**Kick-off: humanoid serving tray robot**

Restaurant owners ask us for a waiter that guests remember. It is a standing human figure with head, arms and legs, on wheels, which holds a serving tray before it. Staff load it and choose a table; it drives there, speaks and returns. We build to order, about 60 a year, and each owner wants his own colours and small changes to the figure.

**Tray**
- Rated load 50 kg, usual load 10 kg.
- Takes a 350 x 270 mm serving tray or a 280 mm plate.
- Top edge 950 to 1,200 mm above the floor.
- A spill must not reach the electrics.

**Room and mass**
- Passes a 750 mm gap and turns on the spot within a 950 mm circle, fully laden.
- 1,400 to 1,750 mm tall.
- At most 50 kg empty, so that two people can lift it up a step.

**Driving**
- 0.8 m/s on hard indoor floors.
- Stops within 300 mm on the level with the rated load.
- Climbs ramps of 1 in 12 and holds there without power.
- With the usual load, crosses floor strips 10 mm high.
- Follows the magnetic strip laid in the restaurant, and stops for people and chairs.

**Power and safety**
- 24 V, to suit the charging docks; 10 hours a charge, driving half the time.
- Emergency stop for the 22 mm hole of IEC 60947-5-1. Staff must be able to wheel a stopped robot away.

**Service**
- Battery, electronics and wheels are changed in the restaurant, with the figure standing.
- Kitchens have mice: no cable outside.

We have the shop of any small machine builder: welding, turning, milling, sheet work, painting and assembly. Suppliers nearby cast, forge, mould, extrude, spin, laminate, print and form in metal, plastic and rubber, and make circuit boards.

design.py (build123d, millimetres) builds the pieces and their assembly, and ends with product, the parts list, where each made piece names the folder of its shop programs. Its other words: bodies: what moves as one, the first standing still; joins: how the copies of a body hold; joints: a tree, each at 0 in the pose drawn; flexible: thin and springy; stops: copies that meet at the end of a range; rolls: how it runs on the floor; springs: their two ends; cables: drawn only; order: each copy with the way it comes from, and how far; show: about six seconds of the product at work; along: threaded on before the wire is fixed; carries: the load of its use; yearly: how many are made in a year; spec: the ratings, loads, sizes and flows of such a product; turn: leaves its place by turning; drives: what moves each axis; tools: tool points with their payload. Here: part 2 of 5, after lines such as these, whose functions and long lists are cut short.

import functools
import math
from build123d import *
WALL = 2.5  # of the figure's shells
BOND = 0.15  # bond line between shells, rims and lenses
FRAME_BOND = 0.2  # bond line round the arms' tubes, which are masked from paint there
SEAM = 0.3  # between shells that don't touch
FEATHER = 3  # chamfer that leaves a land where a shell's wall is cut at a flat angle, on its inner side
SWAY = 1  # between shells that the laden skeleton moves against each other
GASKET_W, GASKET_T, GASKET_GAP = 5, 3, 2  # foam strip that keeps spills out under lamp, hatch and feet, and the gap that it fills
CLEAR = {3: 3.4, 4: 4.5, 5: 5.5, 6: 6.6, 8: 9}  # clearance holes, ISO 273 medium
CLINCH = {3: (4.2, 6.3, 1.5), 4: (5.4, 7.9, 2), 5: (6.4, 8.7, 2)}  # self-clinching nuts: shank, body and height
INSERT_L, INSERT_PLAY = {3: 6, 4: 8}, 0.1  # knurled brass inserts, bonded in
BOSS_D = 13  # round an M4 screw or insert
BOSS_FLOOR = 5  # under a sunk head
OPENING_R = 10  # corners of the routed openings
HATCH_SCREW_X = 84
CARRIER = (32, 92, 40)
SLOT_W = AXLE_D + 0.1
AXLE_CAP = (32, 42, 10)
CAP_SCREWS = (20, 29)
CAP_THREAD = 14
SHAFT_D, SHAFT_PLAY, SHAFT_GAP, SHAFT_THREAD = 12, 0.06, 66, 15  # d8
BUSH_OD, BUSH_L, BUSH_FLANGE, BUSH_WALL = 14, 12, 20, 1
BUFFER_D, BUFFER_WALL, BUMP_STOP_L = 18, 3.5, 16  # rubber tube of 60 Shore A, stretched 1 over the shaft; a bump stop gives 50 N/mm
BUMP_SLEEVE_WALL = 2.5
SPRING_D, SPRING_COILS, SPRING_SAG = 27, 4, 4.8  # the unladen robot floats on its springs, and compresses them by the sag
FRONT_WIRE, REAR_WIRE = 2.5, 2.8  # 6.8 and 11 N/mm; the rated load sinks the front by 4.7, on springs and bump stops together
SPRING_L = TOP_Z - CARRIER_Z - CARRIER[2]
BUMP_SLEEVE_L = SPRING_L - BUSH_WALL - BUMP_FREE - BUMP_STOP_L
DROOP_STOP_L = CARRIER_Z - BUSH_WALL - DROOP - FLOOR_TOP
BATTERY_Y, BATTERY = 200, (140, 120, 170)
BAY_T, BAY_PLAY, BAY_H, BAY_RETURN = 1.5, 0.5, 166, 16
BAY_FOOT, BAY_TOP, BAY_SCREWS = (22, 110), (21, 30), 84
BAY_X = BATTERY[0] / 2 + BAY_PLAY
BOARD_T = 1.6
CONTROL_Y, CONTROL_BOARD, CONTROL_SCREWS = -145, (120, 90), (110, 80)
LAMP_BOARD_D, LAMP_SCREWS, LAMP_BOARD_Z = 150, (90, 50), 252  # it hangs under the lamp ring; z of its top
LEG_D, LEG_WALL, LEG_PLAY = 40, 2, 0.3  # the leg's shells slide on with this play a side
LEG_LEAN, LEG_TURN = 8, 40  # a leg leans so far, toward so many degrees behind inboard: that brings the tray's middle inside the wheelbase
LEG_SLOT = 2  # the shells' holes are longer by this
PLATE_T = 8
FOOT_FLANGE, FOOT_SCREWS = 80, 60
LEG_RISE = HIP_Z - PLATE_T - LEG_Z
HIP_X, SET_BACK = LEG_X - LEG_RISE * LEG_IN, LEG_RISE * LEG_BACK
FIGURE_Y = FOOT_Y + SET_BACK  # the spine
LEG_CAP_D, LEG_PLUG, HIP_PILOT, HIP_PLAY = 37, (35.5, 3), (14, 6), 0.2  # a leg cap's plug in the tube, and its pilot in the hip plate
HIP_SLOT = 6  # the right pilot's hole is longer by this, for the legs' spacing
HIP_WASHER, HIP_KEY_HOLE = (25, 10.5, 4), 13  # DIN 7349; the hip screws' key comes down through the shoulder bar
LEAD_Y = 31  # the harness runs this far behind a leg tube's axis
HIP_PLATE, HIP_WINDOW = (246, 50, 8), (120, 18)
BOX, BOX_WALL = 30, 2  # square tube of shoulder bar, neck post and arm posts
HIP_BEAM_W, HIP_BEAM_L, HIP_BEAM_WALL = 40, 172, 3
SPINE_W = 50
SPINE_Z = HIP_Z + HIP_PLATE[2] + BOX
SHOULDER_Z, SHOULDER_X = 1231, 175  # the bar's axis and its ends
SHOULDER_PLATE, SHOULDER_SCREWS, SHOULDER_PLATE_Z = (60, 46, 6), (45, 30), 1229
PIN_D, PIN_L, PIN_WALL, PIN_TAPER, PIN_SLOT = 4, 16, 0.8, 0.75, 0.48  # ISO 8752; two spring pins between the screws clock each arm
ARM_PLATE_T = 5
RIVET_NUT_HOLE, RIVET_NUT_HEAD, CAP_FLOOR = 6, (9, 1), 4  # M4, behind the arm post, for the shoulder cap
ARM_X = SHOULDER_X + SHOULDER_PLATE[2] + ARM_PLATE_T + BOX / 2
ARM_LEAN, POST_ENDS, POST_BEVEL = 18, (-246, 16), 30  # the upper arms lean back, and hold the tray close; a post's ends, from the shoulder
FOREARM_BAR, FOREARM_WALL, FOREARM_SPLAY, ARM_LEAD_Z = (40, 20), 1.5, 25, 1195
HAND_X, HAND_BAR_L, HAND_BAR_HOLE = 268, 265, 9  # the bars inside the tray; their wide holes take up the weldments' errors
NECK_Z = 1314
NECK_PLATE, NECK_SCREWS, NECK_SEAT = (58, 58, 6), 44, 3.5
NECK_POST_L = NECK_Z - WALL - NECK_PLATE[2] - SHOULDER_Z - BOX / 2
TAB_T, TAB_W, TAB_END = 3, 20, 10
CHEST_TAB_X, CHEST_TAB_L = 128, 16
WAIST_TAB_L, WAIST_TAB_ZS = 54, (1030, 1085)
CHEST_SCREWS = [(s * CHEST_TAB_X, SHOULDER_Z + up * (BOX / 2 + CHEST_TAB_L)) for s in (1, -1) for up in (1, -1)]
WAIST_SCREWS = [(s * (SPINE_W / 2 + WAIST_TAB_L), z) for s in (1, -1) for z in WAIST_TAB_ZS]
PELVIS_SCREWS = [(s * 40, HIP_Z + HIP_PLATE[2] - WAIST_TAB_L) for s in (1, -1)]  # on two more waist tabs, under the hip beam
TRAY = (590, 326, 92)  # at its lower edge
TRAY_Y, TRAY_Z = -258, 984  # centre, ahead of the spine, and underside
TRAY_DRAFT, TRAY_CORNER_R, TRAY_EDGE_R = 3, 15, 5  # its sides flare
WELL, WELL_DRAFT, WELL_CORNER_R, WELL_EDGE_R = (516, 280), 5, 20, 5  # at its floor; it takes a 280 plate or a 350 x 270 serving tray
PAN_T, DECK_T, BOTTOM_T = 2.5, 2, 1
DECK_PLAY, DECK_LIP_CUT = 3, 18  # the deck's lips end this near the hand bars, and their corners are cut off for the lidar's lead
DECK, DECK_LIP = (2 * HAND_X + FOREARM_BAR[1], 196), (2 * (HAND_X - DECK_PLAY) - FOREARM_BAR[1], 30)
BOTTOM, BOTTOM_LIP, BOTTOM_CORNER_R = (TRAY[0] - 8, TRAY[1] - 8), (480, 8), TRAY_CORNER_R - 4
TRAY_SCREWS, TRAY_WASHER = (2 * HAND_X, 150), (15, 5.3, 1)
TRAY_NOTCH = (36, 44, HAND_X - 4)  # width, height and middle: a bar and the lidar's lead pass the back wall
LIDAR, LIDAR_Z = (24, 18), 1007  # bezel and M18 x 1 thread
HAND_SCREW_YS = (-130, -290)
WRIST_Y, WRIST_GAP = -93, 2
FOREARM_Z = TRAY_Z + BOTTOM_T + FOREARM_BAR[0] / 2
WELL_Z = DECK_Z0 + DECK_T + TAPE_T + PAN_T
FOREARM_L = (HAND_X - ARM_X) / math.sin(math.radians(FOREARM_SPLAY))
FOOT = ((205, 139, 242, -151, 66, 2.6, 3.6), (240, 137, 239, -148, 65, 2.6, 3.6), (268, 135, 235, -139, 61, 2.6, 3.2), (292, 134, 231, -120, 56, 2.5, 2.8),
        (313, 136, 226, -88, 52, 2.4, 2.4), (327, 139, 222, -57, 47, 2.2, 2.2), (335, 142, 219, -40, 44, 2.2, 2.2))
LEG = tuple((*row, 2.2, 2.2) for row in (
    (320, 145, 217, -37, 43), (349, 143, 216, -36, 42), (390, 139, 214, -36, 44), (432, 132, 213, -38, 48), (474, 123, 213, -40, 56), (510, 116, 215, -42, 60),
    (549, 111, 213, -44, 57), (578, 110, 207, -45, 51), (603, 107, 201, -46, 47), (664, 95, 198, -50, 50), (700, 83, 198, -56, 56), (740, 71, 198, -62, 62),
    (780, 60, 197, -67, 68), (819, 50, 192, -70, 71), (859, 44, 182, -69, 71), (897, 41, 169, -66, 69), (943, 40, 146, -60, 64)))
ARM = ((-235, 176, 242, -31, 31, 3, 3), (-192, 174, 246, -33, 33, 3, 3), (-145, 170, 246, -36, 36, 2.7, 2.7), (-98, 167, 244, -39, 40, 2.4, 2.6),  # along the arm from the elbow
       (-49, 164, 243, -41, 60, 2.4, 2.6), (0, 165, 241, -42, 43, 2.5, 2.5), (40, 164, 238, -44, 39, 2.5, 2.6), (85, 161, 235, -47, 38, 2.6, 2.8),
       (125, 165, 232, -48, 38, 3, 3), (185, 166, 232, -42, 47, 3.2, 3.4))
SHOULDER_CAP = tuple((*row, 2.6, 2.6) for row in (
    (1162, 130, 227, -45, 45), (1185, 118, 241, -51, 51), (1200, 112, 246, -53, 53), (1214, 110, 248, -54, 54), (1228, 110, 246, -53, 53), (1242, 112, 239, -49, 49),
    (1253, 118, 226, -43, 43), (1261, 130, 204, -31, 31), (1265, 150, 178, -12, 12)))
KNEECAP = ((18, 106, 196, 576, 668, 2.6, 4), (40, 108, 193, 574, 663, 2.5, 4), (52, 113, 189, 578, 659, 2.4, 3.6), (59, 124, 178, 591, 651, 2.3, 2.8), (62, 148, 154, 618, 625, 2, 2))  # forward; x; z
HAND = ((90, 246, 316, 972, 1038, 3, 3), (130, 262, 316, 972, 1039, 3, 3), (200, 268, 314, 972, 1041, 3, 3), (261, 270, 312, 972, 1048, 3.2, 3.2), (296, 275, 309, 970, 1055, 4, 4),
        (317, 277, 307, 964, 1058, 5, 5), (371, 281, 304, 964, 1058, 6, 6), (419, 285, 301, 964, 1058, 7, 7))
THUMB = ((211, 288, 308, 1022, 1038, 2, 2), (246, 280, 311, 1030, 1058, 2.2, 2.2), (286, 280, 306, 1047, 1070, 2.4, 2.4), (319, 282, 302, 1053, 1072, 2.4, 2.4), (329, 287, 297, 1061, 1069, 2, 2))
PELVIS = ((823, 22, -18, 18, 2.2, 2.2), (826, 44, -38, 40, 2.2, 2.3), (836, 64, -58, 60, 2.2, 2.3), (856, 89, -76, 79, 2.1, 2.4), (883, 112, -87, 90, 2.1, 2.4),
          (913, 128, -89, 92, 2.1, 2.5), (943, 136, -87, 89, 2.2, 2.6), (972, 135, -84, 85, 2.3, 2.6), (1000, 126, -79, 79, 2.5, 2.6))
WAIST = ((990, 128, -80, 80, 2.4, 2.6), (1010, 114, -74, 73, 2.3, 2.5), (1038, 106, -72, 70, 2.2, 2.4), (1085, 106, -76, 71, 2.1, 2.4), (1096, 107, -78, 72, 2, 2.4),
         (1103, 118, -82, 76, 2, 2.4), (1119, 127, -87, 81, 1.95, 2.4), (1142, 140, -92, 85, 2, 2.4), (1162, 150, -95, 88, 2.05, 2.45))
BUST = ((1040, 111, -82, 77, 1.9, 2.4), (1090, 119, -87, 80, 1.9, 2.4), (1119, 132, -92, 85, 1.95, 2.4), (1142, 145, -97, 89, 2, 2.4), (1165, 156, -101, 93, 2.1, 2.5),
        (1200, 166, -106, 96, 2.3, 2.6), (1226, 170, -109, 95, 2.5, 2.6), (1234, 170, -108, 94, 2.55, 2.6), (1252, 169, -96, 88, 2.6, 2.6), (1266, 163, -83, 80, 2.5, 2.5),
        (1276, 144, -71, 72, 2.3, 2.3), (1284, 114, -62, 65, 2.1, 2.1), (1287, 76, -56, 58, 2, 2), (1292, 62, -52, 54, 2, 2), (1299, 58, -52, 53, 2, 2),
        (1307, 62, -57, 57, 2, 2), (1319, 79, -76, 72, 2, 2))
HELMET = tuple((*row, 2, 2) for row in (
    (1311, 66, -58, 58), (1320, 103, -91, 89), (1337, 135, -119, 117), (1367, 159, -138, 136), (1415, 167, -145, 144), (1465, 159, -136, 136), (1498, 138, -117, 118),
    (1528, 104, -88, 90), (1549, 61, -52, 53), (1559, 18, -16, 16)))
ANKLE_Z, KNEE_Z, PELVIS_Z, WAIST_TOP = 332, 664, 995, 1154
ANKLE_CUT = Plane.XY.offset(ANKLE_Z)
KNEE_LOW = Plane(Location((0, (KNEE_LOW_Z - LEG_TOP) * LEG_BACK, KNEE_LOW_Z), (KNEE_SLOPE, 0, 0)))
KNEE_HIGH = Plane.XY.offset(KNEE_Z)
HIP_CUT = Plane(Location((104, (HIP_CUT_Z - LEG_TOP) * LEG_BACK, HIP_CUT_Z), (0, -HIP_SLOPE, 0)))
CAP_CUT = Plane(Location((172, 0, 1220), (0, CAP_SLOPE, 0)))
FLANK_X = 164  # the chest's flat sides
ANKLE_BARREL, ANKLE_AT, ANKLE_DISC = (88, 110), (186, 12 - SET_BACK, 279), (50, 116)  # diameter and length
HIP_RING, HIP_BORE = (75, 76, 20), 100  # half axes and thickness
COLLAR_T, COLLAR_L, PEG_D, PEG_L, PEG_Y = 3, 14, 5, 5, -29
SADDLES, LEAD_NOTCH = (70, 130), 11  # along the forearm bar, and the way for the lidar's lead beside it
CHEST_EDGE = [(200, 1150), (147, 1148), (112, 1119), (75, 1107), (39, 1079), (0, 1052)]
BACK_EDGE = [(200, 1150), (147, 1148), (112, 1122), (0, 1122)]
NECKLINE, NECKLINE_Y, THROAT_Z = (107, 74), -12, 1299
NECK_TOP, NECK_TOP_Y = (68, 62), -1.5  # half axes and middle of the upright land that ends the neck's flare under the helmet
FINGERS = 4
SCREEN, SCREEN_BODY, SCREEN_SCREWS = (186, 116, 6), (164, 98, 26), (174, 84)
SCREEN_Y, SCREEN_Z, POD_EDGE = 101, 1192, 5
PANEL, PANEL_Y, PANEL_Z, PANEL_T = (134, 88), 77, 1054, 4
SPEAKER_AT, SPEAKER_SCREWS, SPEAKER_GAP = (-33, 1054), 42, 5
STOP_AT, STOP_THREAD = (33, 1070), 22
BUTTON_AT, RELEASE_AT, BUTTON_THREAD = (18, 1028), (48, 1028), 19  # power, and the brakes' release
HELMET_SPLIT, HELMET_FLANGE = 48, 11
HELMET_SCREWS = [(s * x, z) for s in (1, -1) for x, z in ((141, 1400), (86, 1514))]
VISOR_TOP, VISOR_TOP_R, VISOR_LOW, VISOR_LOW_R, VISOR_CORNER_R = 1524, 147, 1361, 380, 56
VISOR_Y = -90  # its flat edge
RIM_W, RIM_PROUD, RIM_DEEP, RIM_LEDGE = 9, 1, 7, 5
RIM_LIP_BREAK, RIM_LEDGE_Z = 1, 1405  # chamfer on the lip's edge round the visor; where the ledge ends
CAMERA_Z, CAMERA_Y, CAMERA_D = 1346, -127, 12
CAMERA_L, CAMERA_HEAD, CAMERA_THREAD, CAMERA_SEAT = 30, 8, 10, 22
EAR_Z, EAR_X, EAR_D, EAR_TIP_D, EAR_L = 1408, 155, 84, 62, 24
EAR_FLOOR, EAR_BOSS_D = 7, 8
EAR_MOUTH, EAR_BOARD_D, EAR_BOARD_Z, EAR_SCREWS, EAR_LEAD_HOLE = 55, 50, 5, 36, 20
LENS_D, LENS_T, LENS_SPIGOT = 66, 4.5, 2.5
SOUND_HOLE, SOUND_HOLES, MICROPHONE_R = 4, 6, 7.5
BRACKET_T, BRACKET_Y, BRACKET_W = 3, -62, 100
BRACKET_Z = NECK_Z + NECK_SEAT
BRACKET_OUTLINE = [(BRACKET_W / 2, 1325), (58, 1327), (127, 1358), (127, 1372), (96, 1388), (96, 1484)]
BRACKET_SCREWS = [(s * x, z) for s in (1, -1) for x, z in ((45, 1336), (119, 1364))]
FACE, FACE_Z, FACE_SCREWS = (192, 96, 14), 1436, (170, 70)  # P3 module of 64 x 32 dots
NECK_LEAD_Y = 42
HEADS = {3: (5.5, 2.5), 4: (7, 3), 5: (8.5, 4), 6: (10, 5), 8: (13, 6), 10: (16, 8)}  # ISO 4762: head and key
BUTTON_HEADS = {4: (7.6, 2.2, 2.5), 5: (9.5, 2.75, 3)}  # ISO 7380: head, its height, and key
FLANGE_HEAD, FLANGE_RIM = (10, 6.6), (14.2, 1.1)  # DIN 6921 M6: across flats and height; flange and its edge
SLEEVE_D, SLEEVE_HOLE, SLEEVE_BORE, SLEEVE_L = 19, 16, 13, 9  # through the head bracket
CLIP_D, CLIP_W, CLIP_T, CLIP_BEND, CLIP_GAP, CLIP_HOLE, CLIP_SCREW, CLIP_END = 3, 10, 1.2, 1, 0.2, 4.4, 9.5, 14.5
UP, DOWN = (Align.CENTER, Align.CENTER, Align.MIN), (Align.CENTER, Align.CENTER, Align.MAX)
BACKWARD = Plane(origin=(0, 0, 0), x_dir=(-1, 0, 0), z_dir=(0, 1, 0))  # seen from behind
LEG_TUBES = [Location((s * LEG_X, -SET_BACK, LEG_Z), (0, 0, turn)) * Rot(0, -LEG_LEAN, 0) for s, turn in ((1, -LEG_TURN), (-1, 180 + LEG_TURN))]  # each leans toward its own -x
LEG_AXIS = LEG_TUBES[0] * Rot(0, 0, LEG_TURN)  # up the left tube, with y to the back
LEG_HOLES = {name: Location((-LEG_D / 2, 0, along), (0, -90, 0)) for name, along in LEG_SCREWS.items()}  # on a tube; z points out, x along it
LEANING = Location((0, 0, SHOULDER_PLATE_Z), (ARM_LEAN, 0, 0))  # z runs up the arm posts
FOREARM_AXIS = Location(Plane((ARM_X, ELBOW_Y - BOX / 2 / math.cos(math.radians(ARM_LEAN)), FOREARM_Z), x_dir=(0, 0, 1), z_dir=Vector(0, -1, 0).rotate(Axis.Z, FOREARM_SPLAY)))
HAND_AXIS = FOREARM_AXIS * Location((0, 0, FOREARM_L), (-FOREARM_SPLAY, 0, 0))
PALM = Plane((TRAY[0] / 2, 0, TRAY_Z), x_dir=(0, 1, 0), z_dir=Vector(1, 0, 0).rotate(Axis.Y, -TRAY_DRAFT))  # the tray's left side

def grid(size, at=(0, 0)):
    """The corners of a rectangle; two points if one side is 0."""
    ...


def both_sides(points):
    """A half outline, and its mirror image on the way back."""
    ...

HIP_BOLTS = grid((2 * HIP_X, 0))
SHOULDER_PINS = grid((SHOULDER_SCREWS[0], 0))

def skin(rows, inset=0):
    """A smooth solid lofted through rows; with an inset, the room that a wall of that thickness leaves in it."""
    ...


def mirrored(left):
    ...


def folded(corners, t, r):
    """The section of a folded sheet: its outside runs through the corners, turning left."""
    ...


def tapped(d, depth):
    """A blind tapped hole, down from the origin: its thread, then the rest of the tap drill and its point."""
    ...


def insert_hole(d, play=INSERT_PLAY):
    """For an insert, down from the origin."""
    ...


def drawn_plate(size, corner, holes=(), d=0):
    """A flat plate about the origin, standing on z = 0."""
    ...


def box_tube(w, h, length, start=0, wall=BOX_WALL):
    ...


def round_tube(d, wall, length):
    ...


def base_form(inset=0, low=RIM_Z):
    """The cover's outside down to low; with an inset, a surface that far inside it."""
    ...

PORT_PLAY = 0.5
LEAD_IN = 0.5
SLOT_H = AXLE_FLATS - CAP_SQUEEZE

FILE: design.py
def make_wheel_carrier():
    """Slides on two shafts; the axle's flats lie in the slot in its underside."""
    with BuildPart() as carrier:
        Box(*CARRIER, align=UP)
        Box(CARRIER[0], SLOT_W, SLOT_H, align=UP, mode=Mode.SUBTRACT)
        with GridLocations(0, SHAFT_GAP, 1, 2):
            Cylinder(BUSH_OD / 2, CARRIER[2], align=UP, mode=Mode.SUBTRACT)  # H7
        chamfer(carrier.edges().filter_by(GeomType.CIRCLE), BUSH_WALL)
        with Locations(*[Location((x, y, 0), (180, 0, 0)) for x, y in grid(CAP_SCREWS)]):
            add(tapped(5, CAP_THREAD), mode=Mode.SUBTRACT)
    return carrier.part


def make_axle_cap():
    return drawn_plate(AXLE_CAP, 4, grid(CAP_SCREWS), CLEAR[5])


def make_front_suspension_spring():
    # The room that its coils take up
    return round_tube(SPRING_D, FRONT_WIRE, SPRING_L)


def make_rear_suspension_spring():
    return round_tube(SPRING_D, REAR_WIRE, SPRING_L)


def make_bump_sleeve():
    """Backs the bump stop, inside the spring."""
    return round_tube(BUFFER_D, BUMP_SLEEVE_WALL, BUMP_SLEEVE_L)


def make_bump_stop():
    return round_tube(BUFFER_D, BUFFER_WALL, BUMP_STOP_L)


def make_droop_stop():
    return round_tube(BUFFER_D, BUFFER_WALL, DROOP_STOP_L)


BAY_HALF = BATTERY[1] / 2 + BAY_PLAY + BAY_T  # to the outside of a return
BAY_RETURN_ZS = (14, 148)
BAY_WEB = [(BAY_FOOT[1] / 2, 2 * BAY_T), (BAY_FOOT[1] / 2, BAY_RETURN_ZS[0] - 4), (BAY_HALF - 2 * BAY_T, BAY_RETURN_ZS[0]), (BAY_HALF - 2 * BAY_T, BAY_RETURN_ZS[1]),
           (BAY_TOP[1] / 2, BAY_H - 10), (BAY_TOP[1] / 2, BAY_H - 2 * BAY_T)]


def make_bay_side():
    """A wall of the battery's bay, x = 0 toward the battery: a foot, a top flange for the hatch, and two returns."""
    with BuildPart() as side:
        with BuildSketch(Plane.YZ):
            Polygon(*both_sides(BAY_WEB), align=None)
        extrude(amount=BAY_T)
        with BuildSketch(Plane.XZ):
            add(folded([(0, 8), (0, 0), (BAY_FOOT[0], 0)], BAY_T, BAY_T))
        extrude(amount=BAY_FOOT[1] / 2, both=True)
        with BuildSketch(Plane.XZ):
            add(folded([(BAY_TOP[0], BAY_H), (0, BAY_H), (0, BAY_H - 8)], BAY_T, BAY_T))
        extrude(amount=BAY_TOP[1] / 2, both=True)
        with BuildSketch(Plane.XY.offset(BAY_RETURN_ZS[0])):
            add(folded([(BAY_T - BAY_RETURN, -BAY_HALF), (BAY_T, -BAY_HALF), (BAY_T, BAY_HALF), (BAY_T - BAY_RETURN, BAY_HALF)], BAY_T, BAY_T))
        extrude(amount=BAY_RETURN_ZS[1] - BAY_RETURN_ZS[0])
        with Locations(*grid((0, BAY_SCREWS), (HATCH_SCREW_X - BAY_X, 0))):
            Cylinder(CLEAR[4] / 2, BAY_T, align=UP, mode=Mode.SUBTRACT)
        with Locations((HATCH_SCREW_X - BAY_X, 0, BAY_H)):
            Cylinder(CLINCH[4][0] / 2, BAY_T, align=DOWN, mode=Mode.SUBTRACT)
    return side.part


def make_control_board():
    return drawn_plate((*CONTROL_BOARD, BOARD_T), 3, grid(CONTROL_SCREWS), 3.2)


def round_board(d, screws):
    with BuildPart() as board:
        Cylinder(d / 2, BOARD_T, align=UP)
        with Locations(*grid(screws)):
            Hole(3.2 / 2)
    return board.part


def make_lamp_board():
    return round_board(LAMP_BOARD_D, LAMP_SCREWS)


def make_ear_board():
    return round_board(EAR_BOARD_D, (EAR_SCREWS, 0))


# ---------------------------------------------------------------- skeleton

def make_foot_flange(stock=0):
    """Its sole is faced after welding, true to the leg cap's pilot."""
    with BuildPart() as flange:
        with Locations((0, 0, -stock)):
            add(drawn_plate((FOOT_FLANGE, FOOT_FLANGE, PLATE_T + stock), OPENING_R - 1, grid((FOOT_SCREWS, FOOT_SCREWS)), 8))  # M8
        with BuildSketch():
            with PolarLocations(FOOT_FLANGE / 2, 4):
                RectangleRounded(28, 28, 5)  # the harness passes through the one at the back
            Circle(6)  # vents the tube
        extrude(amount=PLATE_T, both=True, mode=Mode.SUBTRACT)
    return flange.part


LEG_L = LEG_RISE / math.cos(math.radians(LEG_LEAN))


def make_leg_tube():
    """Both ends are cut level. A tapped hole holds each of the leg's shells."""
    with BuildPart() as tube:
        with Locations((0, 0, -LEG_D)):
            add(round_tube(LEG_D, LEG_WALL, LEG_L + 2 * LEG_D))
        split(bisect_by=Plane(Location((0, 0, 0), (0, LEG_LEAN, 0))))
        split(bisect_by=Plane(Location((0, 0, LEG_L), (0, LEG_LEAN, 0))), keep=Keep.BOTTOM)
        with Locations(*LEG_HOLES.values()):
            Cylinder(4 / 2, 4 * LEG_WALL, mode=Mode.SUBTRACT)  # M4
    return tube.part


PILOT_LEAD = 1.5


def make_leg_cap():
    """Its plug backs the weld, and its pilot draws the leg to its place. No wider than the tube, so that the leg's shells slide over it."""
    with BuildPart() as cap:
        Cylinder(LEG_CAP_D / 2, PLATE_T, align=UP)
        chamfer(cap.edges().sort_by(Axis.Z)[-1], 2 * LEAD_IN)
        Cylinder(LEG_PLUG[0] / 2, LEG_PLUG[1], align=DOWN)
        Cylinder(HIP_PILOT[0] / 2, PLATE_T + HIP_PILOT[1], align=UP)
        chamfer(cap.edges().sort_by(Axis.Z)[-1], PILOT_LEAD)
        Hole(10 / 2)  # M10
    return cap.part


def make_hip_plate():
    """The left leg's pilot places it; the right one's lies in a slot."""
    pilot = HIP_PILOT[0] + HIP_PLAY
    with BuildPart() as plate:
        with BuildSketch():
            RectangleRounded(*HIP_PLATE[:2], 14)
            RectangleRounded(*HIP_WINDOW, 6, mode=Mode.SUBTRACT)
            with Locations((HIP_X, 0)):
                Circle(pilot / 2, mode=Mode.SUBTRACT)
            with Locations((-HIP_X, 0)):
                SlotCenterToCenter(HIP_SLOT, pilot, mode=Mode.SUBTRACT)
        extrude(amount=HIP_PLATE[2])
    return plate.part


def make_hip_beam():
    return box_tube(HIP_BEAM_W, BOX, HIP_BEAM_L, -HIP_BEAM_L / 2, HIP_BEAM_WALL)


SPINE_L = SHOULDER_Z - BOX / 2 - SPINE_Z
VENT_D, VENT_AT = 5, 30  # of the tubes that are welded shut


def vented(tube, at):
    with BuildPart() as part:
        add(tube)
        with Locations(Location((0, 0, at), (-90, 0, 0))):
            Cylinder(VENT_D / 2, BOX, align=UP, mode=Mode.SUBTRACT)
    return part.part


def make_spine():
    return vented(box_tube(SPINE_W, BOX, SPINE_L), VENT_AT)


def make_shoulder_bar():
    with BuildPart() as bar:
        add(box_tube(BOX, BOX, 2 * SHOULDER_X, -SHOULDER_X))
        with Locations(*[Location((0, 0, x), (90, 0, 0)) for x, _ in HIP_BOLTS]):
            Cylinder(HIP_KEY_HOLE / 2, BOX, mode=Mode.SUBTRACT)
    return bar.part


def make_neck_post():
    return box_tube(BOX, BOX, NECK_POST_L)


def make_neck_plate():
    with BuildPart() as plate:
        add(drawn_plate(NECK_PLATE, 7, grid((NECK_SCREWS, NECK_SCREWS)), 5))  # M5
        Hole(6)  # vents the post
    return plate.part


def pinned_plate(t, screw_d):
    with BuildPart() as plate:
        add(drawn_plate((*SHOULDER_PLATE[:2], t), 7, grid(SHOULDER_SCREWS), screw_d))
        with Locations(*SHOULDER_PINS):
            Hole(PIN_D / 2)
    return plate.part


def make_shoulder_plate():
    return pinned_plate(SHOULDER_PLATE[2], 6)  # M6


def make_arm_plate():
    return pinned_plate(ARM_PLATE_T, CLEAR[6])


def shell_tab(reach):
    """Welded on at x = 0; two half shells are screwed together through it."""
    with BuildPart() as tab:
        with BuildSketch(Plane.XY.offset(-TAB_T / 2)) as outline:
            Rectangle(reach + TAB_END, TAB_W, align=(Align.MIN, Align.CENTER))
            fillet(outline.vertices().group_by(Axis.X)[-1], 8)
            with Locations((reach, 0)):
                Circle(CLEAR[5] / 2, mode=Mode.SUBTRACT)
        extrude(amount=TAB_T)
    return tab.part


def make_chest_tab():
    return shell_tab(CHEST_TAB_L)


def make_waist_tab():
    return shell_tab(WAIST_TAB_L)


def make_arm_post():
    """About the shoulder. Its foot is bevelled to lie inside the elbow."""
    foot, top = POST_ENDS
    with BuildPart() as post:
        add(box_tube(BOX, BOX, top - foot + BOX, foot - BOX))
        split(bisect_by=Plane(Location((0, 0, foot), (POST_BEVEL, 0, 0))))
        with Locations(Rot(-90, 0, 0)):
            Cylinder(RIVET_NUT_HOLE / 2, BOX, align=UP, mode=Mode.SUBTRACT)
    return post.part


@functools.cache
def make_left_forearm_bar():
    """Cut to the leaning post at one end, and mitred to the hand bar at the other."""
    with BuildPart() as bar:
        add(box_tube(*FOREARM_BAR, FOREARM_L + 2 * BOX, -BOX, FOREARM_WALL))
        split(bisect_by=Plane(FOREARM_AXIS.inverse() * LEANING * Location((0, -BOX / 2, 0), (90, 0, 0))))
        split(bisect_by=Plane(Location((0, 0, FOREARM_L), (-FOREARM_SPLAY / 2, 0, 0))), keep=Keep.BOTTOM)
    return bar.part


def make_right_forearm_bar():
    return mirrored(make_left_forearm_bar())


HAND_BAR_HOLES = [HAND_AXIS.position.Y - y for _, y in grid((0, TRAY_SCREWS[1]), (0, TRAY_Y))]


def make_hand_bar():
    """Runs on inside the tray, under its deck."""
    with BuildPart() as bar:
        add(box_tube(*FOREARM_BAR, HAND_BAR_L + BOX, -BOX, FOREARM_WALL))
        split(bisect_by=Plane(Rot(FOREARM_SPLAY / 2, 0, 0)))
        with Locations(*[Location((0, 0, along), (0, 90, 0)) for along in HAND_BAR_HOLES]):
            Cylinder(HAND_BAR_HOLE / 2, FOREARM_BAR[0], mode=Mode.SUBTRACT)
    return bar.part


BRACKET_BACK = 29
FACE_WINDOW = (120, 56)


def make_head_bracket():
    """Stands on the neck, and carries the face and the helmet."""
    upright = Plane.XZ.offset(-BRACKET_Y)
    with BuildPart() as bracket:
        with BuildSketch(Plane.YZ):
            add(folded([(BRACKET_Y, BRACKET_OUTLINE[0][1]), (BRACKET_Y, BRACKET_Z), (BRACKET_BACK, BRACKET_Z)], BRACKET_T, BRACKET_T))
        extrude(amount=BRACKET_W / 2, both=True)
        with BuildSketch(upright):
            Polygon(*both_sides(BRACKET_OUTLINE), align=None)
            with Locations((0, FACE_Z)):
                RectangleRounded(*FACE_WINDOW, 8, mode=Mode.SUBTRACT)
            for places, d in ((BRACKET_SCREWS, CLEAR[4]), (grid(FACE_SCREWS, (0, FACE_Z)), CLEAR[3]), ([(0, CAMERA_Z)], SLEEVE_HOLE + PORT_PLAY)):
                with Locations(*places):
                    Circle(d / 2, mode=Mode.SUBTRACT)
        extrude(amount=-BRACKET_T)
        with Locations(*[(x, y, BRACKET_Z) for x, y in grid((NECK_SCREWS, NECK_SCREWS))]):
            Cylinder(CLEAR[5] / 2, BRACKET_T, align=UP, mode=Mode.SUBTRACT)
    return bracket.part


# ---------------------------------------------------------------- tray, about the middle of its underside

def tray_form(inset=0, low=0):
    """The tray's outside down to low; with an inset, a surface that far inside it."""
    with BuildPart(mode=Mode.PRIVATE) as well:
        with BuildSketch(Plane.XY.offset(WELL_Z - inset)):
            grow = inset * math.tan(math.radians(45 - WELL_DRAFT / 2))
            RectangleRounded(WELL[0] + 2 * grow, WELL[1] + 2 * grow, WELL_CORNER_R + grow)
        extrude(amount=TRAY[2])
        draft(well.faces().filter_by(Axis.Z, reverse=True), Plane.XY.offset(WELL_Z - inset), -WELL_DRAFT)
        fillet(well.edges().group_by(Axis.Z)[0], WELL_EDGE_R + inset)
    with BuildPart() as form:
        with BuildSketch(Plane.XY.offset(low)):
            RectangleRounded(TRAY[0] - 2 * inset, TRAY[1] - 2 * inset, TRAY_CORNER_R - inset)
        extrude(amount=TRAY[2] - inset - low)
        draft(form.faces().filter_by(Axis.Z, reverse=True), Plane.XY, TRAY_DRAFT)
        add(well.part, mode=Mode.SUBTRACT)
        fillet(form.edges().group_by(Axis.Z)[-1], TRAY_EDGE_R - inset)
    return form.part


IN_TRAY = Pos(0, -TRAY_Y, -TRAY_Z)
LIDAR_SEAT = Location((0, -TRAY[1] / 2, 0), (90 - TRAY_DRAFT, 0, 0)) * Pos(0, LIDAR_Z - TRAY_Z)
HAND_SEATS = [PALM.location * Pos(y, FOREARM_Z - TRAY_Z) for y in HAND_SCREW_YS]
HAND_HOLES = [side * Pos(0, (s - 1) * (IN_TRAY * seat).position.Y) * IN_TRAY * seat for s, side in ((1, Pos()), (-1, Rot(0, 0, 180))) for seat in HAND_SEATS]


def make_tray_pan():
    """One skin from the well's floor over the rim and down the sides, so that a spill stays in the well."""
    with BuildPart() as pan:
        add(tray_form())
        add(tray_form(PAN_T, -1), mode=Mode.SUBTRACT)
        with Locations(*grid((2 * TRAY_NOTCH[2], 0), (0, TRAY[1] / 2))):
            Box(TRAY_NOTCH[0], 8 * PAN_T, 2 * TRAY_NOTCH[1], mode=Mode.SUBTRACT)
        for places, d in (([LIDAR_SEAT], LIDAR[1] + PORT_PLAY), (HAND_HOLES, CLEAR[4])):
            with Locations(*places):
                Cylinder(d / 2, 4 * PAN_T, mode=Mode.SUBTRACT)
    return pan.part


def lipped_sheet(size, lip, t, corner, screw_d):
    """A sheet on z = 0 with a lip folded up along its front and its back, and holes for the tray's screws."""
    y = size[1] / 2
    with BuildPart() as sheet:
        add(drawn_plate((size[0], size[1] - 4 * t, t), corner, grid(TRAY_SCREWS), screw_d))
        with BuildSketch(Plane.YZ):
            add(folded([(-y, lip[1]), (-y, 0), (y, 0), (y, lip[1])], t, t))
        extrude(amount=lip[0] / 2, both=True)
    return sheet.part


def make_tray_deck():
    """Spans from hand bar to hand bar under the well, lips down."""
    with BuildPart() as deck:
        add(lipped_sheet(DECK, DECK_LIP, DECK_T, 5, CLINCH[5][0]))
        chamfer(deck.edges().filter_by(Axis.Y).group_by(Axis.Z)[-1], DECK_LIP_CUT)
    return deck.part


def make_tray_bottom():
    return lipped_sheet(BOTTOM, BOTTOM_LIP, BOTTOM_T, BOTTOM_CORNER_R, CLEAR[5])



def on_leg(plane, y=0):
    """Where a line along the left leg tube, y behind it, meets a plane; z runs up the tube."""
    return Location(plane.intersect(Axis(LEG_AXIS * Pos(0, y, 0))), LEG_AXIS.orientation)


def leg_slot(name, d, start, end=LEG_D + BOX):
    """Round the screw of a piece of the leg, from start to end outside the tube, and drawn out along the tube."""
    with BuildPart() as slot:
        with BuildSketch(Plane(LEG_TUBES[0] * LEG_HOLES[name]).offset(start)):
            SlotCenterToCenter(LEG_SLOT, d)
        extrude(amount=end - start)
    return slot.part


def leg_room(name, rows, low=None, high=None):
    """The hollow of a piece of the leg: it leaves a boss for the screw, and at each cut a bulkhead with a collar for the tube."""
    with BuildPart() as room:
        add(skin(rows, WALL))
        for cut, way, keep in ((low, 1, Keep.TOP), (high, -1, Keep.BOTTOM)):
            if cut:
                split(bisect_by=cut.offset(way * WALL), keep=keep)
                slant = LEG_D / 2 * math.tan(math.radians(cut.z_dir.get_angle(Plane(LEG_AXIS).z_dir)))
                with Locations(on_leg(cut)):
                    Cylinder(LEG_D / 2 + COLLAR_T, 2 * (COLLAR_L + slant), mode=Mode.SUBTRACT)
        add(leg_slot(name, BOSS_D, -LEG_WALL), mode=Mode.SUBTRACT)
    return room.part


def leg_bore(name):
    """For the tube, on which only the screw's boss bears; behind it for the harness; and for the screw."""
    with BuildPart() as bore:
        with BuildSketch(Plane(LEG_AXIS)):
            Circle(LEG_D / 2 + LEG_PLAY)
            with Locations((5, LEAD_Y - 1)):
                SlotOverall(22, 11)
        extrude(amount=LEG_L + BOX)
        add(leg_slot(name, BOSS_D - 1, -LEG_WALL), mode=Mode.SUBTRACT)
        with Locations(LEG_AXIS):
            Cylinder(LEG_D / 2, LEG_L, align=UP)
        add([leg_slot(name, CLEAR[4], -LEG_WALL, BOSS_FLOOR), leg_slot(name, 8, BOSS_FLOOR)])
    return bore.part


def peg(cut, play=0):
    """Clocks a piece of the leg to the one above."""
    with BuildPart() as pin:
        with Locations(on_leg(cut, PEG_Y) * Pos(0, 0, PEG_L + 2 * play)):
            Cylinder(PEG_D / 2 + play, PEG_L + WALL - 0.5 + 4 * play, align=DOWN)
        if not play:
            chamfer(pin.edges().filter_by(GeomType.CIRCLE).sort_by(Axis.Z)[-1], LEAD_IN)
    return pin.part


@functools.cache
def make_left_foot():
    with BuildPart() as foot:
        with Locations(Location(ANKLE_AT, (0, 90, 0))):
            Cylinder(ANKLE_BARREL[0] / 2, ANKLE_BARREL[1])
            fillet(foot.edges().filter_by(GeomType.CIRCLE), 6)
            Cylinder(ANKLE_DISC[0] / 2, ANKLE_DISC[1])
        fillet([foot.edges().sort_by(Axis.X)[k] for k in (0, -1)], 2)
        add(skin(FOOT))
        split(bisect_by=ANKLE_CUT, keep=Keep.BOTTOM)
        add(leg_room("foot", FOOT, high=ANKLE_CUT), mode=Mode.SUBTRACT)
        with Locations((0, -FIGURE_Y, 0)):
            add(base_form(-GASKET_GAP), mode=Mode.SUBTRACT)
        add(leg_bore("foot"), mode=Mode.SUBTRACT)
        add(peg(ANKLE_CUT))
    return foot.part

@functools.cache
def make_left_shin():
    with BuildPart() as shin:
        add(skin(LEG))
        split(bisect_by=ANKLE_CUT)
        split(bisect_by=KNEE_LOW, keep=Keep.BOTTOM)
        add([leg_room("shin", LEG, ANKLE_CUT, KNEE_LOW), leg_bore("shin"), peg(ANKLE_CUT, BOND)], mode=Mode.SUBTRACT)
        add(peg(KNEE_LOW))
    return shin.part


@functools.cache
def make_left_knee():
    with BuildPart() as knee:
        add(skin(LEG))
        add(skin(KNEECAP))
        split(bisect_by=KNEE_LOW)
        split(bisect_by=KNEE_HIGH, keep=Keep.BOTTOM)
        add([leg_room("knee", LEG, KNEE_LOW, KNEE_HIGH), leg_bore("knee"), peg(KNEE_LOW, BOND)], mode=Mode.SUBTRACT)
        add(peg(KNEE_HIGH))
    return knee.part


@functools.cache
def make_left_thigh():
    with BuildPart() as thigh:
        add(skin(LEG))
        split(bisect_by=KNEE_HIGH)
        split(bisect_by=HIP_CUT.offset(-SWAY), keep=Keep.BOTTOM)
        add([leg_room("thigh", LEG, KNEE_HIGH, HIP_CUT.offset(-SWAY)), leg_bore("thigh"), peg(KNEE_HIGH, BOND)], mode=Mode.SUBTRACT)
    return thigh.part


@functools.cache
def pelvis_shell():
    """Its two hip rings lie over the thighs' tops, and two bosses run through it from front to back."""
    with BuildPart(mode=Mode.PRIVATE) as hip_ring:
        with BuildSketch(HIP_CUT):
            Ellipse(*HIP_RING[:2])
        extrude(amount=HIP_RING[2])
        fillet(hip_ring.edges().filter_by(GeomType.ELLIPSE), 6)
    with BuildPart(mode=Mode.PRIVATE) as way:  # hollows the ring, and passes the tube and the harness
        with BuildSketch(HIP_CUT):
            Circle(HIP_BORE / 2)
        extrude(amount=HIP_RING[2] + 2 * WALL)
        with BuildSketch(HIP_CUT.offset(WALL)):
            Circle(HIP_RING[0] - 4)
        extrude(amount=HIP_RING[2] - 2 * WALL)
        with BuildSketch(Plane(on_leg(HIP_CUT))):
            Circle(LEG_D / 2 + 3)
            with Locations((1, LEAD_Y - 4)):
                RectangleRounded(30, 20, 6)
        extrude(amount=60)
    roots = [Plane((s * HIP_CUT.origin.X, 0, HIP_CUT.origin.Z), z_dir=(s * HIP_CUT.z_dir.X, 0, HIP_CUT.z_dir.Z)).offset(HIP_RING[2]) for s in (1, -1)]
    with BuildPart(mode=Mode.PRIVATE) as room:
        add(skin(PELVIS, WALL))
        for root in roots:
            split(bisect_by=root.offset(LEAD_IN))
        with Locations(*[Location((x, 0, z), (90, 0, 0)) for x, z in PELVIS_SCREWS]):
            Cylinder(BOSS_D / 2, 200, mode=Mode.SUBTRACT)
    with BuildPart() as pelvis:
        add(skin(PELVIS))
        split(bisect_by=Plane.XY.offset(PELVIS_Z), keep=Keep.BOTTOM)
        for root in roots:
            split(bisect_by=root.offset(-7))
        add([hip_ring.part, mirrored(hip_ring.part)])
        add(room.part, mode=Mode.SUBTRACT)
        add([way.part, mirrored(way.part)], mode=Mode.SUBTRACT)
    return pelvis.part


def tab_seats(screws, side):
    """Where the bosses of a front (-1) or back (1) half meet the skeleton's tabs; z points into the boss."""
    return [Location((x, side * TAB_T / 2, z), (-90 * side, 0, 0)) for x, z in screws]


def tab_hole(side):
    """In a boss of a front half for an insert; in one of a back half for a sunk screw."""
    with BuildPart() as hole:
        if side < 0:
            add(insert_hole(4), rotation=(180, 0, 0))
        else:
            Cylinder(CLEAR[4] / 2, BOSS_FLOOR, align=UP)
            with Locations((0, 0, BOSS_FLOOR)):
                Cylinder(4, 200, align=UP)
    return hole.part


def pelvis_half(side):
    """Screwed on after the hip joint has been made in plain view."""
    with BuildPart() as half:
        add(pelvis_shell())
        split(bisect_by=Plane.XZ, keep=Keep.TOP if side < 0 else Keep.BOTTOM)
        with Locations(*tab_seats(PELVIS_SCREWS, side)):
            Cylinder(BOSS_D, TAB_T, align=DOWN, mode=Mode.SUBTRACT)
            add(tab_hole(side), mode=Mode.SUBTRACT)
    return half.part


def make_pelvis_front():
    return pelvis_half(-1)


def make_pelvis_back():
    return pelvis_half(1)


def torso_half(rows, screws, side, pad=None):
    """The front (-1) or back (1) half of a skin, with bosses that meet the skeleton's tabs. pad: a flat for controls, as its width, height, y, z and thickness."""
    places = tab_seats(screws, side)
    keep = Keep.TOP if side < 0 else Keep.BOTTOM

    def with_pad(inset):
        with BuildPart() as body:
            if pad:
                with BuildSketch(BACKWARD.offset(pad[2] - (pad[4] if inset else 0))):
                    with Locations((0, pad[3])):
                        RectangleRounded(pad[0] - 2 * inset, pad[1] - 2 * inset, 12 - inset)
                extrude(amount=-pad[2] / 2)
                if not inset:
                    fillet(body.faces().sort_by(Axis.Y)[-1].edges(), 2)
            add(skin(rows, inset))
        return body.part

    with BuildPart(mode=Mode.PRIVATE) as room:
        add(with_pad(WALL))
        with Locations(*places):
            Cylinder(BOSS_D / 2, 200, align=UP, mode=Mode.SUBTRACT)
    with BuildPart() as half:
        add(with_pad(0))
        split(bisect_by=Plane.XZ, keep=keep)
        add(room.part, mode=Mode.SUBTRACT)
        with Locations(*places):
            add(tab_hole(side), mode=Mode.SUBTRACT)
    return half.part


def waist_half(side, pad=None):
    with BuildPart() as half:
        add(torso_half(WAIST, WAIST_SCREWS, side, pad))
        split(bisect_by=Plane.XY.offset(PELVIS_Z + SWAY))
        split(bisect_by=Plane.XY.offset(WAIST_TOP), keep=Keep.BOTTOM)
    return half.part


def make_waist_front():
    return waist_half(-1)


def behind(at, y):
    """A place on the robot's back; z points out."""
    return Location(Plane((at[0], y, at[1]), x_dir=(-1, 0, 0), z_dir=(0, 1, 0)))


def make_waist_back():
    """With the speaker's grille, and holes for the stop, power and release buttons."""
    with BuildPart() as back:
        add(waist_half(1, (*PANEL, PANEL_Y, PANEL_Z, PANEL_T)))
        with Locations(behind((0, SCREEN_Z), SCREEN_Y)):
            Box(SCREEN[0] + 2 * POD_EDGE + 6, SCREEN[1] + 2 * (POD_EDGE + SWAY), 2 * SCREEN_Y, mode=Mode.SUBTRACT)  # under the screen's pod
        with Locations(behind(STOP_AT, PANEL_Y)):
            Cylinder(22.3 / 2, 3 * PANEL_T, mode=Mode.SUBTRACT)  # IEC 60947-5-1
        with Locations(behind(BUTTON_AT, PANEL_Y), behind(RELEASE_AT, PANEL_Y)):
            Cylinder((BUTTON_THREAD + 0.4) / 2, 3 * PANEL_T, mode=Mode.SUBTRACT)
        with Locations(behind(SPEAKER_AT, PANEL_Y - WALL)):
            for r, count in ((0, 1), (6, 6), (12, 12), (18, 18)):
                with PolarLocations(r, count):
                    Cylinder(2, 3 * WALL, mode=Mode.SUBTRACT)
            with GridLocations(SPEAKER_SCREWS, SPEAKER_SCREWS, 2, 2):
                Cylinder(3.4, SPEAKER_GAP + 3, align=DOWN)
                with Locations((0, 0, -SPEAKER_GAP - 3)):
                    add(insert_hole(3), rotation=(180, 0, 0), mode=Mode.SUBTRACT)
    return back.part


def neckline(grow=0):
    with BuildPart() as prism:
        with BuildSketch(Plane.XY.offset(SHOULDER_Z + BOX / 2)):
            with Locations((0, NECKLINE_Y)):
                Ellipse(NECKLINE[0] + grow, NECKLINE[1] + grow)
        extrude(amount=100)
    return prism.part


def shoulder_way(top):
    """For the shoulder bar, up to top, and under it for the lidar's lead."""
    with BuildSketch() as way:
        with Locations((0, SHOULDER_Z - BOX / 2 - 1)):
            Rectangle(BOX + 2, top - SHOULDER_Z + BOX / 2 + 1, align=(Align.CENTER, Align.MIN))
            RectangleRounded(12, 50, 4)
    return way.sketch


def chest_half(side, edge, pad=None):
    with BuildPart(mode=Mode.PRIVATE) as flank:  # backs the flat that the shoulder cap lies against
        with Locations((FLANK_X - WALL, 0, 0)):
            Box(BOX, 200, 3000, align=(Align.MIN, Align.MAX if side < 0 else Align.MIN, Align.CENTER))
        add(skin(BUST, WALL / 2), mode=Mode.INTERSECT)
    with BuildPart() as half:
        add(torso_half(BUST, CHEST_SCREWS, side, pad))
        with BuildSketch(Plane.XZ):
            Polygon((edge[0][0], PELVIS_Z), *edge, *[(-x, z) for x, z in edge[-2::-1]], (-edge[0][0], PELVIS_Z), align=None)
        extrude(amount=200, both=True, mode=Mode.SUBTRACT)
        add(neckline(SEAM), mode=Mode.SUBTRACT)
        split(bisect_by=Plane.XY.offset(THROAT_Z), keep=Keep.BOTTOM)
        add([flank.part, mirrored(flank.part)])
        split(bisect_by=Plane.YZ.offset(FLANK_X), keep=Keep.BOTTOM)
        split(bisect_by=Plane.YZ.offset(-FLANK_X))
        for s in (1, -1):
            with BuildSketch(Plane.YZ.offset(s * FLANK_X)):
                add(shoulder_way(SHOULDER_Z + BOX / 2 + 1))
            extrude(amount=12, both=True, mode=Mode.SUBTRACT)
        room, hem = skin(BUST, WALL).shell(), half.edges().filter_by_position(Axis.Z, edge[2][1] + WALL, edge[1][1])
        chamfer([e for e in hem if e.center().Y * side > WALL and edge[2][0] < abs(e.center().X) < edge[1][0] and room.distance_to(e @ 0.5) < SEAM], FEATHER)  # inside the hem, at the flanks
    return half.part


def make_chest_front():
    return chest_half(-1, CHEST_EDGE)


def make_chest_back():
    """With a pod for the touch screen."""
    with BuildPart() as back:
        add(chest_half(1, BACK_EDGE, (SCREEN[0] + 2 * POD_EDGE, SCREEN[1] + 2 * POD_EDGE, SCREEN_Y, SCREEN_Z, WALL)))
        with Locations(behind((0, SCREEN_Z), SCREEN_Y)):
            Box(SCREEN_BODY[0] + 1, SCREEN_BODY[1] + 1, 3 * WALL, mode=Mode.SUBTRACT)
            with Locations(*grid(SCREEN_SCREWS)):
                Cylinder(CLEAR[3] / 2, 3 * WALL, mode=Mode.SUBTRACT)
    return back.part


def make_neck():
    """Its collar fills the chest's neckline; its top is clamped under the head bracket."""
    with BuildPart(mode=Mode.PRIVATE) as room:
        add(skin(BUST, WALL))
        split(bisect_by=Plane.XY.offset(NECK_Z - WALL), keep=Keep.BOTTOM)
    with BuildPart() as neck:
        add(skin(BUST))
        split(bisect_by=Plane.XY.offset(NECK_Z), keep=Keep.BOTTOM)
        add(neckline(), mode=Mode.INTERSECT)
        add(room.part, mode=Mode.SUBTRACT)
        with BuildSketch(Plane.XY.offset(THROAT_Z)):
            Circle(NECKLINE[0])
            with Locations((0, NECK_TOP_Y)):
                Ellipse(*NECK_TOP, mode=Mode.SUBTRACT)
        extrude(amount=BOX, mode=Mode.SUBTRACT)
        with BuildSketch(Plane.XY.offset(NECK_Z)):
            RectangleRounded(*NECK_PLATE[:2], 7)
        extrude(amount=NECK_SEAT)
        with BuildSketch(Plane.XY.offset(NECK_Z)):
            with Locations(*grid((NECK_SCREWS, NECK_SCREWS))):
                Circle(CLEAR[5] / 2)
            with Locations((0, NECK_LEAD_Y)):
                SlotOverall(40, 13)
            Circle(14)
        extrude(amount=NECK_SEAT, both=True, mode=Mode.SUBTRACT)
    return neck.part


@functools.cache
def arm_shell():
    """Upper arm, elbow and forearm in one, with saddles for the bar, a rib against the post, and a bulkhead at the wrist."""
    with BuildPart(mode=Mode.PRIVATE) as room:
        add(skin(ARM, WALL))
        split(bisect_by=Plane.XZ.offset(-WRIST_Y - WALL), keep=Keep.BOTTOM)
        with Locations(*[FOREARM_AXIS * Pos(0, 0, along) for along in SADDLES]):
            Box(100, 100, 4, mode=Mode.SUBTRACT)
        with Locations(LEANING * Pos(ARM_X + BOX / 2 + FRAME_BOND, 0, -90)):
            Box(BOX, 8, 50, align=(Align.MIN, Align.CENTER, Align.CENTER), mode=Mode.SUBTRACT)
    with BuildPart() as arm:
        add(skin(ARM))
        split(bisect_by=Plane.XZ.offset(-WRIST_Y), keep=Keep.BOTTOM)
        split(bisect_by=CAP_CUT, keep=Keep.BOTTOM)
        add(room.part, mode=Mode.SUBTRACT)
        for start, length in ((Plane(FOREARM_AXIS).offset(SADDLES[0] - 10), SADDLES[1] - SADDLES[0] + 20), (Plane(HAND_AXIS), BOX)):
            with BuildSketch(start):
                Rectangle(FOREARM_BAR[0] + 2 * FRAME_BOND, FOREARM_BAR[1] + 2 * FRAME_BOND)
                Rectangle(LEAD_NOTCH, FOREARM_BAR[1] / 2 + LEAD_NOTCH, align=(Align.CENTER, Align.MIN))
            extrude(amount=length, mode=Mode.SUBTRACT)
        with BuildSketch(Plane.YZ.offset(FLANK_X)):
            add(shoulder_way(SHOULDER_Z + BOX))
        extrude(amount=8, both=True, mode=Mode.SUBTRACT)
    return arm.part


def arm_half(keep):
    with BuildPart() as half:
        add(arm_shell())
        split(bisect_by=Plane.XY.offset(FOREARM_Z), keep=keep)
    return half.part


@functools.cache
def make_left_arm():
    return arm_half(Keep.TOP)


@functools.cache
def make_left_forearm_cover():
    return arm_half(Keep.BOTTOM)


@functools.cache
def make_left_shoulder_cap():
    """Covers the shoulder's screws. It seats on the arm's slanted top, and one screw from behind holds it to the post."""
    inner = Plane.YZ.offset(FLANK_X + SEAM)
    seat = LEANING * Location((ARM_X, BOX / 2 + RIVET_NUT_HEAD[1], 0), (-90, 0, 0))
    with BuildPart(mode=Mode.PRIVATE) as boss:
        with Locations(seat):
            Cylinder(BOSS_D / 2, 2 * BOX, align=UP)
        add(skin(SHOULDER_CAP, WALL / 2), mode=Mode.INTERSECT)
    with BuildPart(mode=Mode.PRIVATE) as room:
        add(skin(SHOULDER_CAP, WALL))
        split(bisect_by=inner.offset(WALL))
        split(bisect_by=CAP_CUT.offset(WALL))
    with BuildPart() as cap:
        add(skin(SHOULDER_CAP))
        split(bisect_by=inner)
        split(bisect_by=CAP_CUT)
        add(room.part, mode=Mode.SUBTRACT)
        with BuildSketch(Plane.XY.offset(SHOULDER_Z - 2)):
            with Locations((ARM_X - 4, 0)):
                RectangleRounded(50, SHOULDER_PLATE[0] + 10, 6)
        extrude(amount=-100, mode=Mode.SUBTRACT)
        with Locations((FLANK_X, 0, SHOULDER_Z + BOX / 2 + 1)):
            Box(20, BOX + 2, 60, align=DOWN, mode=Mode.SUBTRACT)
        add(boss.part)
        with Locations(seat * Pos(0, 0, 2 * BOX)):
            CounterBoreHole(CLEAR[4] / 2, 4, 2 * BOX - CAP_FLOOR, 2 * BOX)
    return cap.part


@functools.cache
def make_left_hand():
    """A flat hand, hollow up to the knuckles, and screwed on from inside the tray."""
    tip, knuckle = HAND[-1], HAND[-3]
    with BuildPart(mode=Mode.PRIVATE) as room:
        with BuildSketch(PALM.offset(-1)):
            with Locations((WRIST_Y - WRIST_GAP - 5 * WALL, 2 * WALL)):
                RectangleRounded(knuckle[0] + WRIST_Y - 8 * WALL, HAND[0][4] - TRAY_Z - 4 * WALL, 4, align=(Align.MAX, Align.MIN))
        extrude(amount=BOX)
        add(skin(HAND, WALL), mode=Mode.INTERSECT)
        with Locations(*HAND_SEATS):
            Cylinder(BOSS_D / 2, 2 * BOX, mode=Mode.SUBTRACT)
    with BuildPart() as hand:
        add(skin(HAND))
        add(skin(THUMB))
        split(bisect_by=PALM)
        split(bisect_by=Plane.XZ.offset(WRIST_GAP - WRIST_Y))
        for k in range(1, FINGERS):  # grooves between the fingers
            z = tip[3] + k * (tip[4] - tip[3]) / FINGERS
            way = Vector(knuckle[2] + 1.5 - tip[2], tip[0] - knuckle[0], 0)
            with Locations(Plane((tip[2] + 0.5, -tip[0], z), z_dir=way)):
                Cylinder(2.5, 2 * way.length, mode=Mode.SUBTRACT)
        add(room.part, mode=Mode.SUBTRACT)
        with Locations(*HAND_SEATS):
            add(insert_hole(4), rotation=(180, 0, 0), mode=Mode.SUBTRACT)
    return hand.part


def make_right_foot():
    return mirrored(make_left_foot())


def make_right_shin():
    return mirrored(make_left_shin())


def make_right_knee():
    return mirrored(make_left_knee())


def make_right_thigh():
    return mirrored(make_left_thigh())


def make_right_arm():
    return mirrored(make_left_arm())


def make_right_forearm_cover():
    return mirrored(make_left_forearm_cover())


def make_right_shoulder_cap():
    return mirrored(make_left_shoulder_cap())


def make_right_hand():
    return mirrored(make_left_hand())


# ---------------------------------------------------------------- head

def visor_outline(grow=0):
    """A high arc over a shallow one, with round corners."""
    with BuildSketch() as outline:
        with Locations((0, VISOR_TOP - VISOR_TOP_R)):
            Circle(VISOR_TOP_R + grow)
        with Locations((0, VISOR_LOW + VISOR_LOW_R)):
            Circle(VISOR_LOW_R + grow, mode=Mode.INTERSECT)
        sides = outline.vertices().sort_by(Axis.X)
        fillet([sides[0], sides[-1]], VISOR_CORNER_R + grow)
    return outline.sketch


def visor_prism(grow=0, start=0):
    with BuildPart() as prism:
        with BuildSketch(Plane.XZ.offset(-start)):
            add(visor_outline(grow))
        extrude(amount=200)
    return prism.part


def make_visor():
    with BuildPart() as visor:
        add(skin(HELMET))
        add(visor_prism(0, VISOR_Y), mode=Mode.INTERSECT)
        add(skin(HELMET, WALL), mode=Mode.SUBTRACT)
    return visor.part


def make_visor_rim():
    """Bonded into the helmet; the visor is bonded on its ledge, inside a lip."""
    ledge = Plane.XZ.offset(-VISOR_Y - BOND)
    with BuildPart(mode=Mode.PRIVATE) as band:
        add(skin(HELMET, -RIM_PROUD))
        add(visor_prism(RIM_W), mode=Mode.INTERSECT)
        add(skin(HELMET, RIM_DEEP), mode=Mode.SUBTRACT)
        chamfer(band.faces().sort_by_distance((0, 0, EAR_Z))[0].edges(), FEATHER)  # round its back, inside the helmet
    with BuildPart(mode=Mode.PRIVATE) as lip:
        add(band.part)
        add(visor_prism(BOND), mode=Mode.SUBTRACT)
        front = min((face for face in lip.faces() if face.inner_wires()), key=lambda face: face.bounding_box().min.Y)
        chamfer(front.inner_wires()[0].edges(), RIM_LIP_BREAK)
        split(bisect_by=ledge)
    with BuildPart() as rim:
        add(band.part)
        add(visor_prism(-RIM_LEDGE), mode=Mode.SUBTRACT)
        with BuildSketch(Plane.XZ):  # the ledge ends square, before it runs out
            add(visor_outline(BOND))
            with Locations((0, RIM_LEDGE_Z)):
                Rectangle(2 * VISOR_TOP_R, VISOR_TOP_R, align=(Align.CENTER, Align.MAX), mode=Mode.INTERSECT)
        extrude(amount=200, mode=Mode.SUBTRACT)
        split(bisect_by=ledge, keep=Keep.BOTTOM)
        add(lip.part)
    return rim.part


HELMET_CUT = Plane.XZ.offset(-HELMET_SPLIT)
EARS = [Location(Plane((s * EAR_X, 0, EAR_Z), x_dir=(0, s, 0), z_dir=(s, 0, 0))) for s in (1, -1)]


def helmet_half(side):
    """The front (-1) or the back (1), with a flange and bosses at the seam, and an opening for the neck."""
    floor = Plane.XY.offset(NECK_Z + SEAM)
    places = [Location((x, HELMET_SPLIT, z), (-90 * side, 0, 0)) for x, z in HELMET_SCREWS]
    with BuildPart(mode=Mode.PRIVATE) as room:
        add(skin(HELMET, WALL))
        with Locations((0, HELMET_SPLIT, EAR_Z + 170)):
            Box(400, 2 * WALL, 170 + EAR_Z - BRACKET_OUTLINE[1][1] - 8, align=DOWN, mode=Mode.SUBTRACT)
        add(skin(HELMET, HELMET_FLANGE))
        split(bisect_by=floor.offset(WALL))
        with Locations(*places):
            Cylinder(BOSS_D / 2, 14 if side < 0 else 200, align=UP, mode=Mode.SUBTRACT)
        if side < 0:
            with Locations(*[Location((x, BRACKET_Y, z), (90, 0, 0)) for x, z in BRACKET_SCREWS]):
                Cylinder(5.5, 100, align=UP, mode=Mode.SUBTRACT)
            with Locations(Location((0, CAMERA_Y + CAMERA_SEAT, CAMERA_Z), (90, 0, 0))):
                Cylinder(CAMERA_D / 2 + 2, 100, align=UP, mode=Mode.SUBTRACT)
            with Locations(*[ear * Pos(0, 0, -EAR_FLOOR) for ear in EARS]):
                Cylinder(EAR_D / 2 + 2, BOX, align=UP, mode=Mode.SUBTRACT)
    with BuildPart() as half:
        add(skin(HELMET))
        split(bisect_by=HELMET_CUT, keep=Keep.TOP if side < 0 else Keep.BOTTOM)
        split(bisect_by=floor)
        add(room.part, mode=Mode.SUBTRACT)
        with BuildSketch(floor):
            with Locations((0, 11)):
                RectangleRounded(NECK_PLATE[0] + 2, NECK_PLATE[1] + 24, 7)
        extrude(amount=2 * WALL, both=True, mode=Mode.SUBTRACT)
        with Locations(*places):
            if side < 0:
                add(insert_hole(4), rotation=(180, 0, 0), mode=Mode.SUBTRACT)
            else:
                Cylinder(CLEAR[4] / 2, BOSS_FLOOR + TAB_T, align=UP, mode=Mode.SUBTRACT)
                with Locations((0, 0, BOSS_FLOOR + TAB_T)):
                    Cylinder(4, 200, align=UP, mode=Mode.SUBTRACT)
    return half.part


def make_helmet_front():
    with BuildPart() as front:
        add(helmet_half(-1))
        add(visor_prism(RIM_W + BOND, BRACKET_Y + 8), mode=Mode.SUBTRACT)
        with Locations(*[Location((x, BRACKET_Y, z), (-90, 0, 0)) for x, z in BRACKET_SCREWS]):
            add(insert_hole(4), mode=Mode.SUBTRACT)
        with Locations(Location((0, CAMERA_Y, CAMERA_Z), (90, 0, 0))):
            Cylinder((CAMERA_D + PORT_PLAY) / 2, 2 * CAMERA_HEAD, mode=Mode.SUBTRACT)
            Cylinder((CAMERA_THREAD + PORT_PLAY) / 2, 2 * CAMERA_L, mode=Mode.SUBTRACT)
        with Locations(*[ear * Pos(0, 0, -SEAM) for ear in EARS]):
            Cylinder(EAR_D / 2 + SEAM, BOX, align=UP, mode=Mode.SUBTRACT)
            Cylinder(EAR_LEAD_HOLE / 2, BOX, mode=Mode.SUBTRACT)
            with Locations(*grid((EAR_SCREWS, 0))):
                Cylinder(EAR_BOSS_D / 2 - 0.5, SEAM + EAR_BOARD_Z, align=UP)  # under the ear's board
                Cylinder(CLEAR[3] / 2, BOX, mode=Mode.SUBTRACT)
    return front.part


def make_helmet_back():
    return helmet_half(1)


def make_ear_cup():
    """Open below. Two screws from inside the helmet draw its lugs down on the ear's board."""
    seat, lug_h = EAR_BOARD_Z + BOARD_T, INSERT_L[3] + 4
    with BuildPart() as cup:
        with BuildSketch(Plane.XZ):
            with BuildLine():
                flank = RadiusArc((EAR_TIP_D / 2, EAR_L), (EAR_D / 2, 0), 60)
                Polyline(flank @ 1, (EAR_D / 2 - 5, 0), (EAR_MOUTH / 2, EAR_L - 4), (EAR_MOUTH / 2, EAR_L), flank @ 0)
            make_face()
        revolve(axis=Axis.Z)
        with Locations((0, 0, seat)):
            with PolarLocations(EAR_SCREWS / 2, 2):
                Cylinder(EAR_BOSS_D / 2, lug_h, align=UP)
                with Locations((0, 0, 2)):
                    Box((EAR_D - EAR_SCREWS) / 2 - 8, 5, lug_h - 2, align=(Align.MIN, Align.CENTER, Align.MIN))
                add(insert_hole(3), rotation=(180, 0, 0), mode=Mode.SUBTRACT)
    return cup.part


def make_ear_lens():
    with BuildPart() as lens:
        Cylinder(LENS_D / 2, LENS_T, align=UP)
        Cylinder(EAR_MOUTH / 2 - BOND, LENS_SPIGOT, align=DOWN)
        chamfer([lens.edges().filter_by(GeomType.CIRCLE).sort_by(Axis.Z)[k] for k in (0, -1)], 2 * LEAD_IN)
        with PolarLocations(MICROPHONE_R, SOUND_HOLES, 90):
            Hole(SOUND_HOLE / 2)
    return lens.part


# ---------------------------------------------------------------- bought parts

def make_socket_screw(d, length):
    with BuildPart() as screw:
        Cylinder(HEADS[d][0] / 2, d, align=UP)
        Cylinder(d / 2, length, align=DOWN)
        chamfer([screw.edges().sort_by(Axis.Z)[k] for k in (0, -1)], d / 10)
        with BuildSketch(Plane.XY.offset(d)):
            RegularPolygon(HEADS[d][1] / 2, 6, major_radius=False)
        extrude(amount=-0.55 * d, mode=Mode.SUBTRACT)
    return screw.part


def make_button_screw(d, length):
    head, height, key = BUTTON_HEADS[d]
    with BuildPart() as screw:
        with BuildSketch(Plane.XZ):
            with BuildLine():
                dome = RadiusArc((0.4 * d, height), (head / 2, 0.4), d)
                Polyline(dome @ 1, (head / 2, 0), (d / 2, 0), (d / 2, 0.5 - length), (d / 2 - 0.5, -length), (0, -length), (0, height), dome @ 0)
            make_face()
        revolve(axis=Axis.Z)
        with BuildSketch(Plane.XY.offset(height)):
            RegularPolygon(key / 2, 6, major_radius=False)
        extrude(amount=-0.6 * height, mode=Mode.SUBTRACT)
    return screw.part


def make_flange_screw(length):
    with BuildPart() as screw:
        with BuildSketch():
            RegularPolygon(FLANGE_HEAD[0] / 2, 6, major_radius=False)
        extrude(amount=FLANGE_HEAD[1])
        Cylinder(FLANGE_RIM[0] / 2, FLANGE_RIM[1], align=UP)
        Cylinder(6 / 2, length, align=DOWN)
        chamfer(screw.edges().sort_by(Axis.Z)[0], 0.6)
    return screw.part


def make_washer(size):
    return round_tube(size[0], (size[0] - size[1]) / 2, size[2])


def make_spring_pin():
    with BuildPart() as pin:
        Cylinder(PIN_D / 2, PIN_L, align=DOWN)
        chamfer(pin.edges().filter_by(GeomType.CIRCLE), PIN_TAPER, PIN_WALL / 2)
        Cylinder(PIN_D / 2 - PIN_WALL, PIN_L, align=DOWN, mode=Mode.SUBTRACT)
        with Locations((0, -PIN_D / 2)):
            Box(PIN_SLOT, PIN_D, PIN_L, align=DOWN, mode=Mode.SUBTRACT)
    return pin.part


CLIP_Z = CLIP_D / 2 + CLIP_T  # of the lead
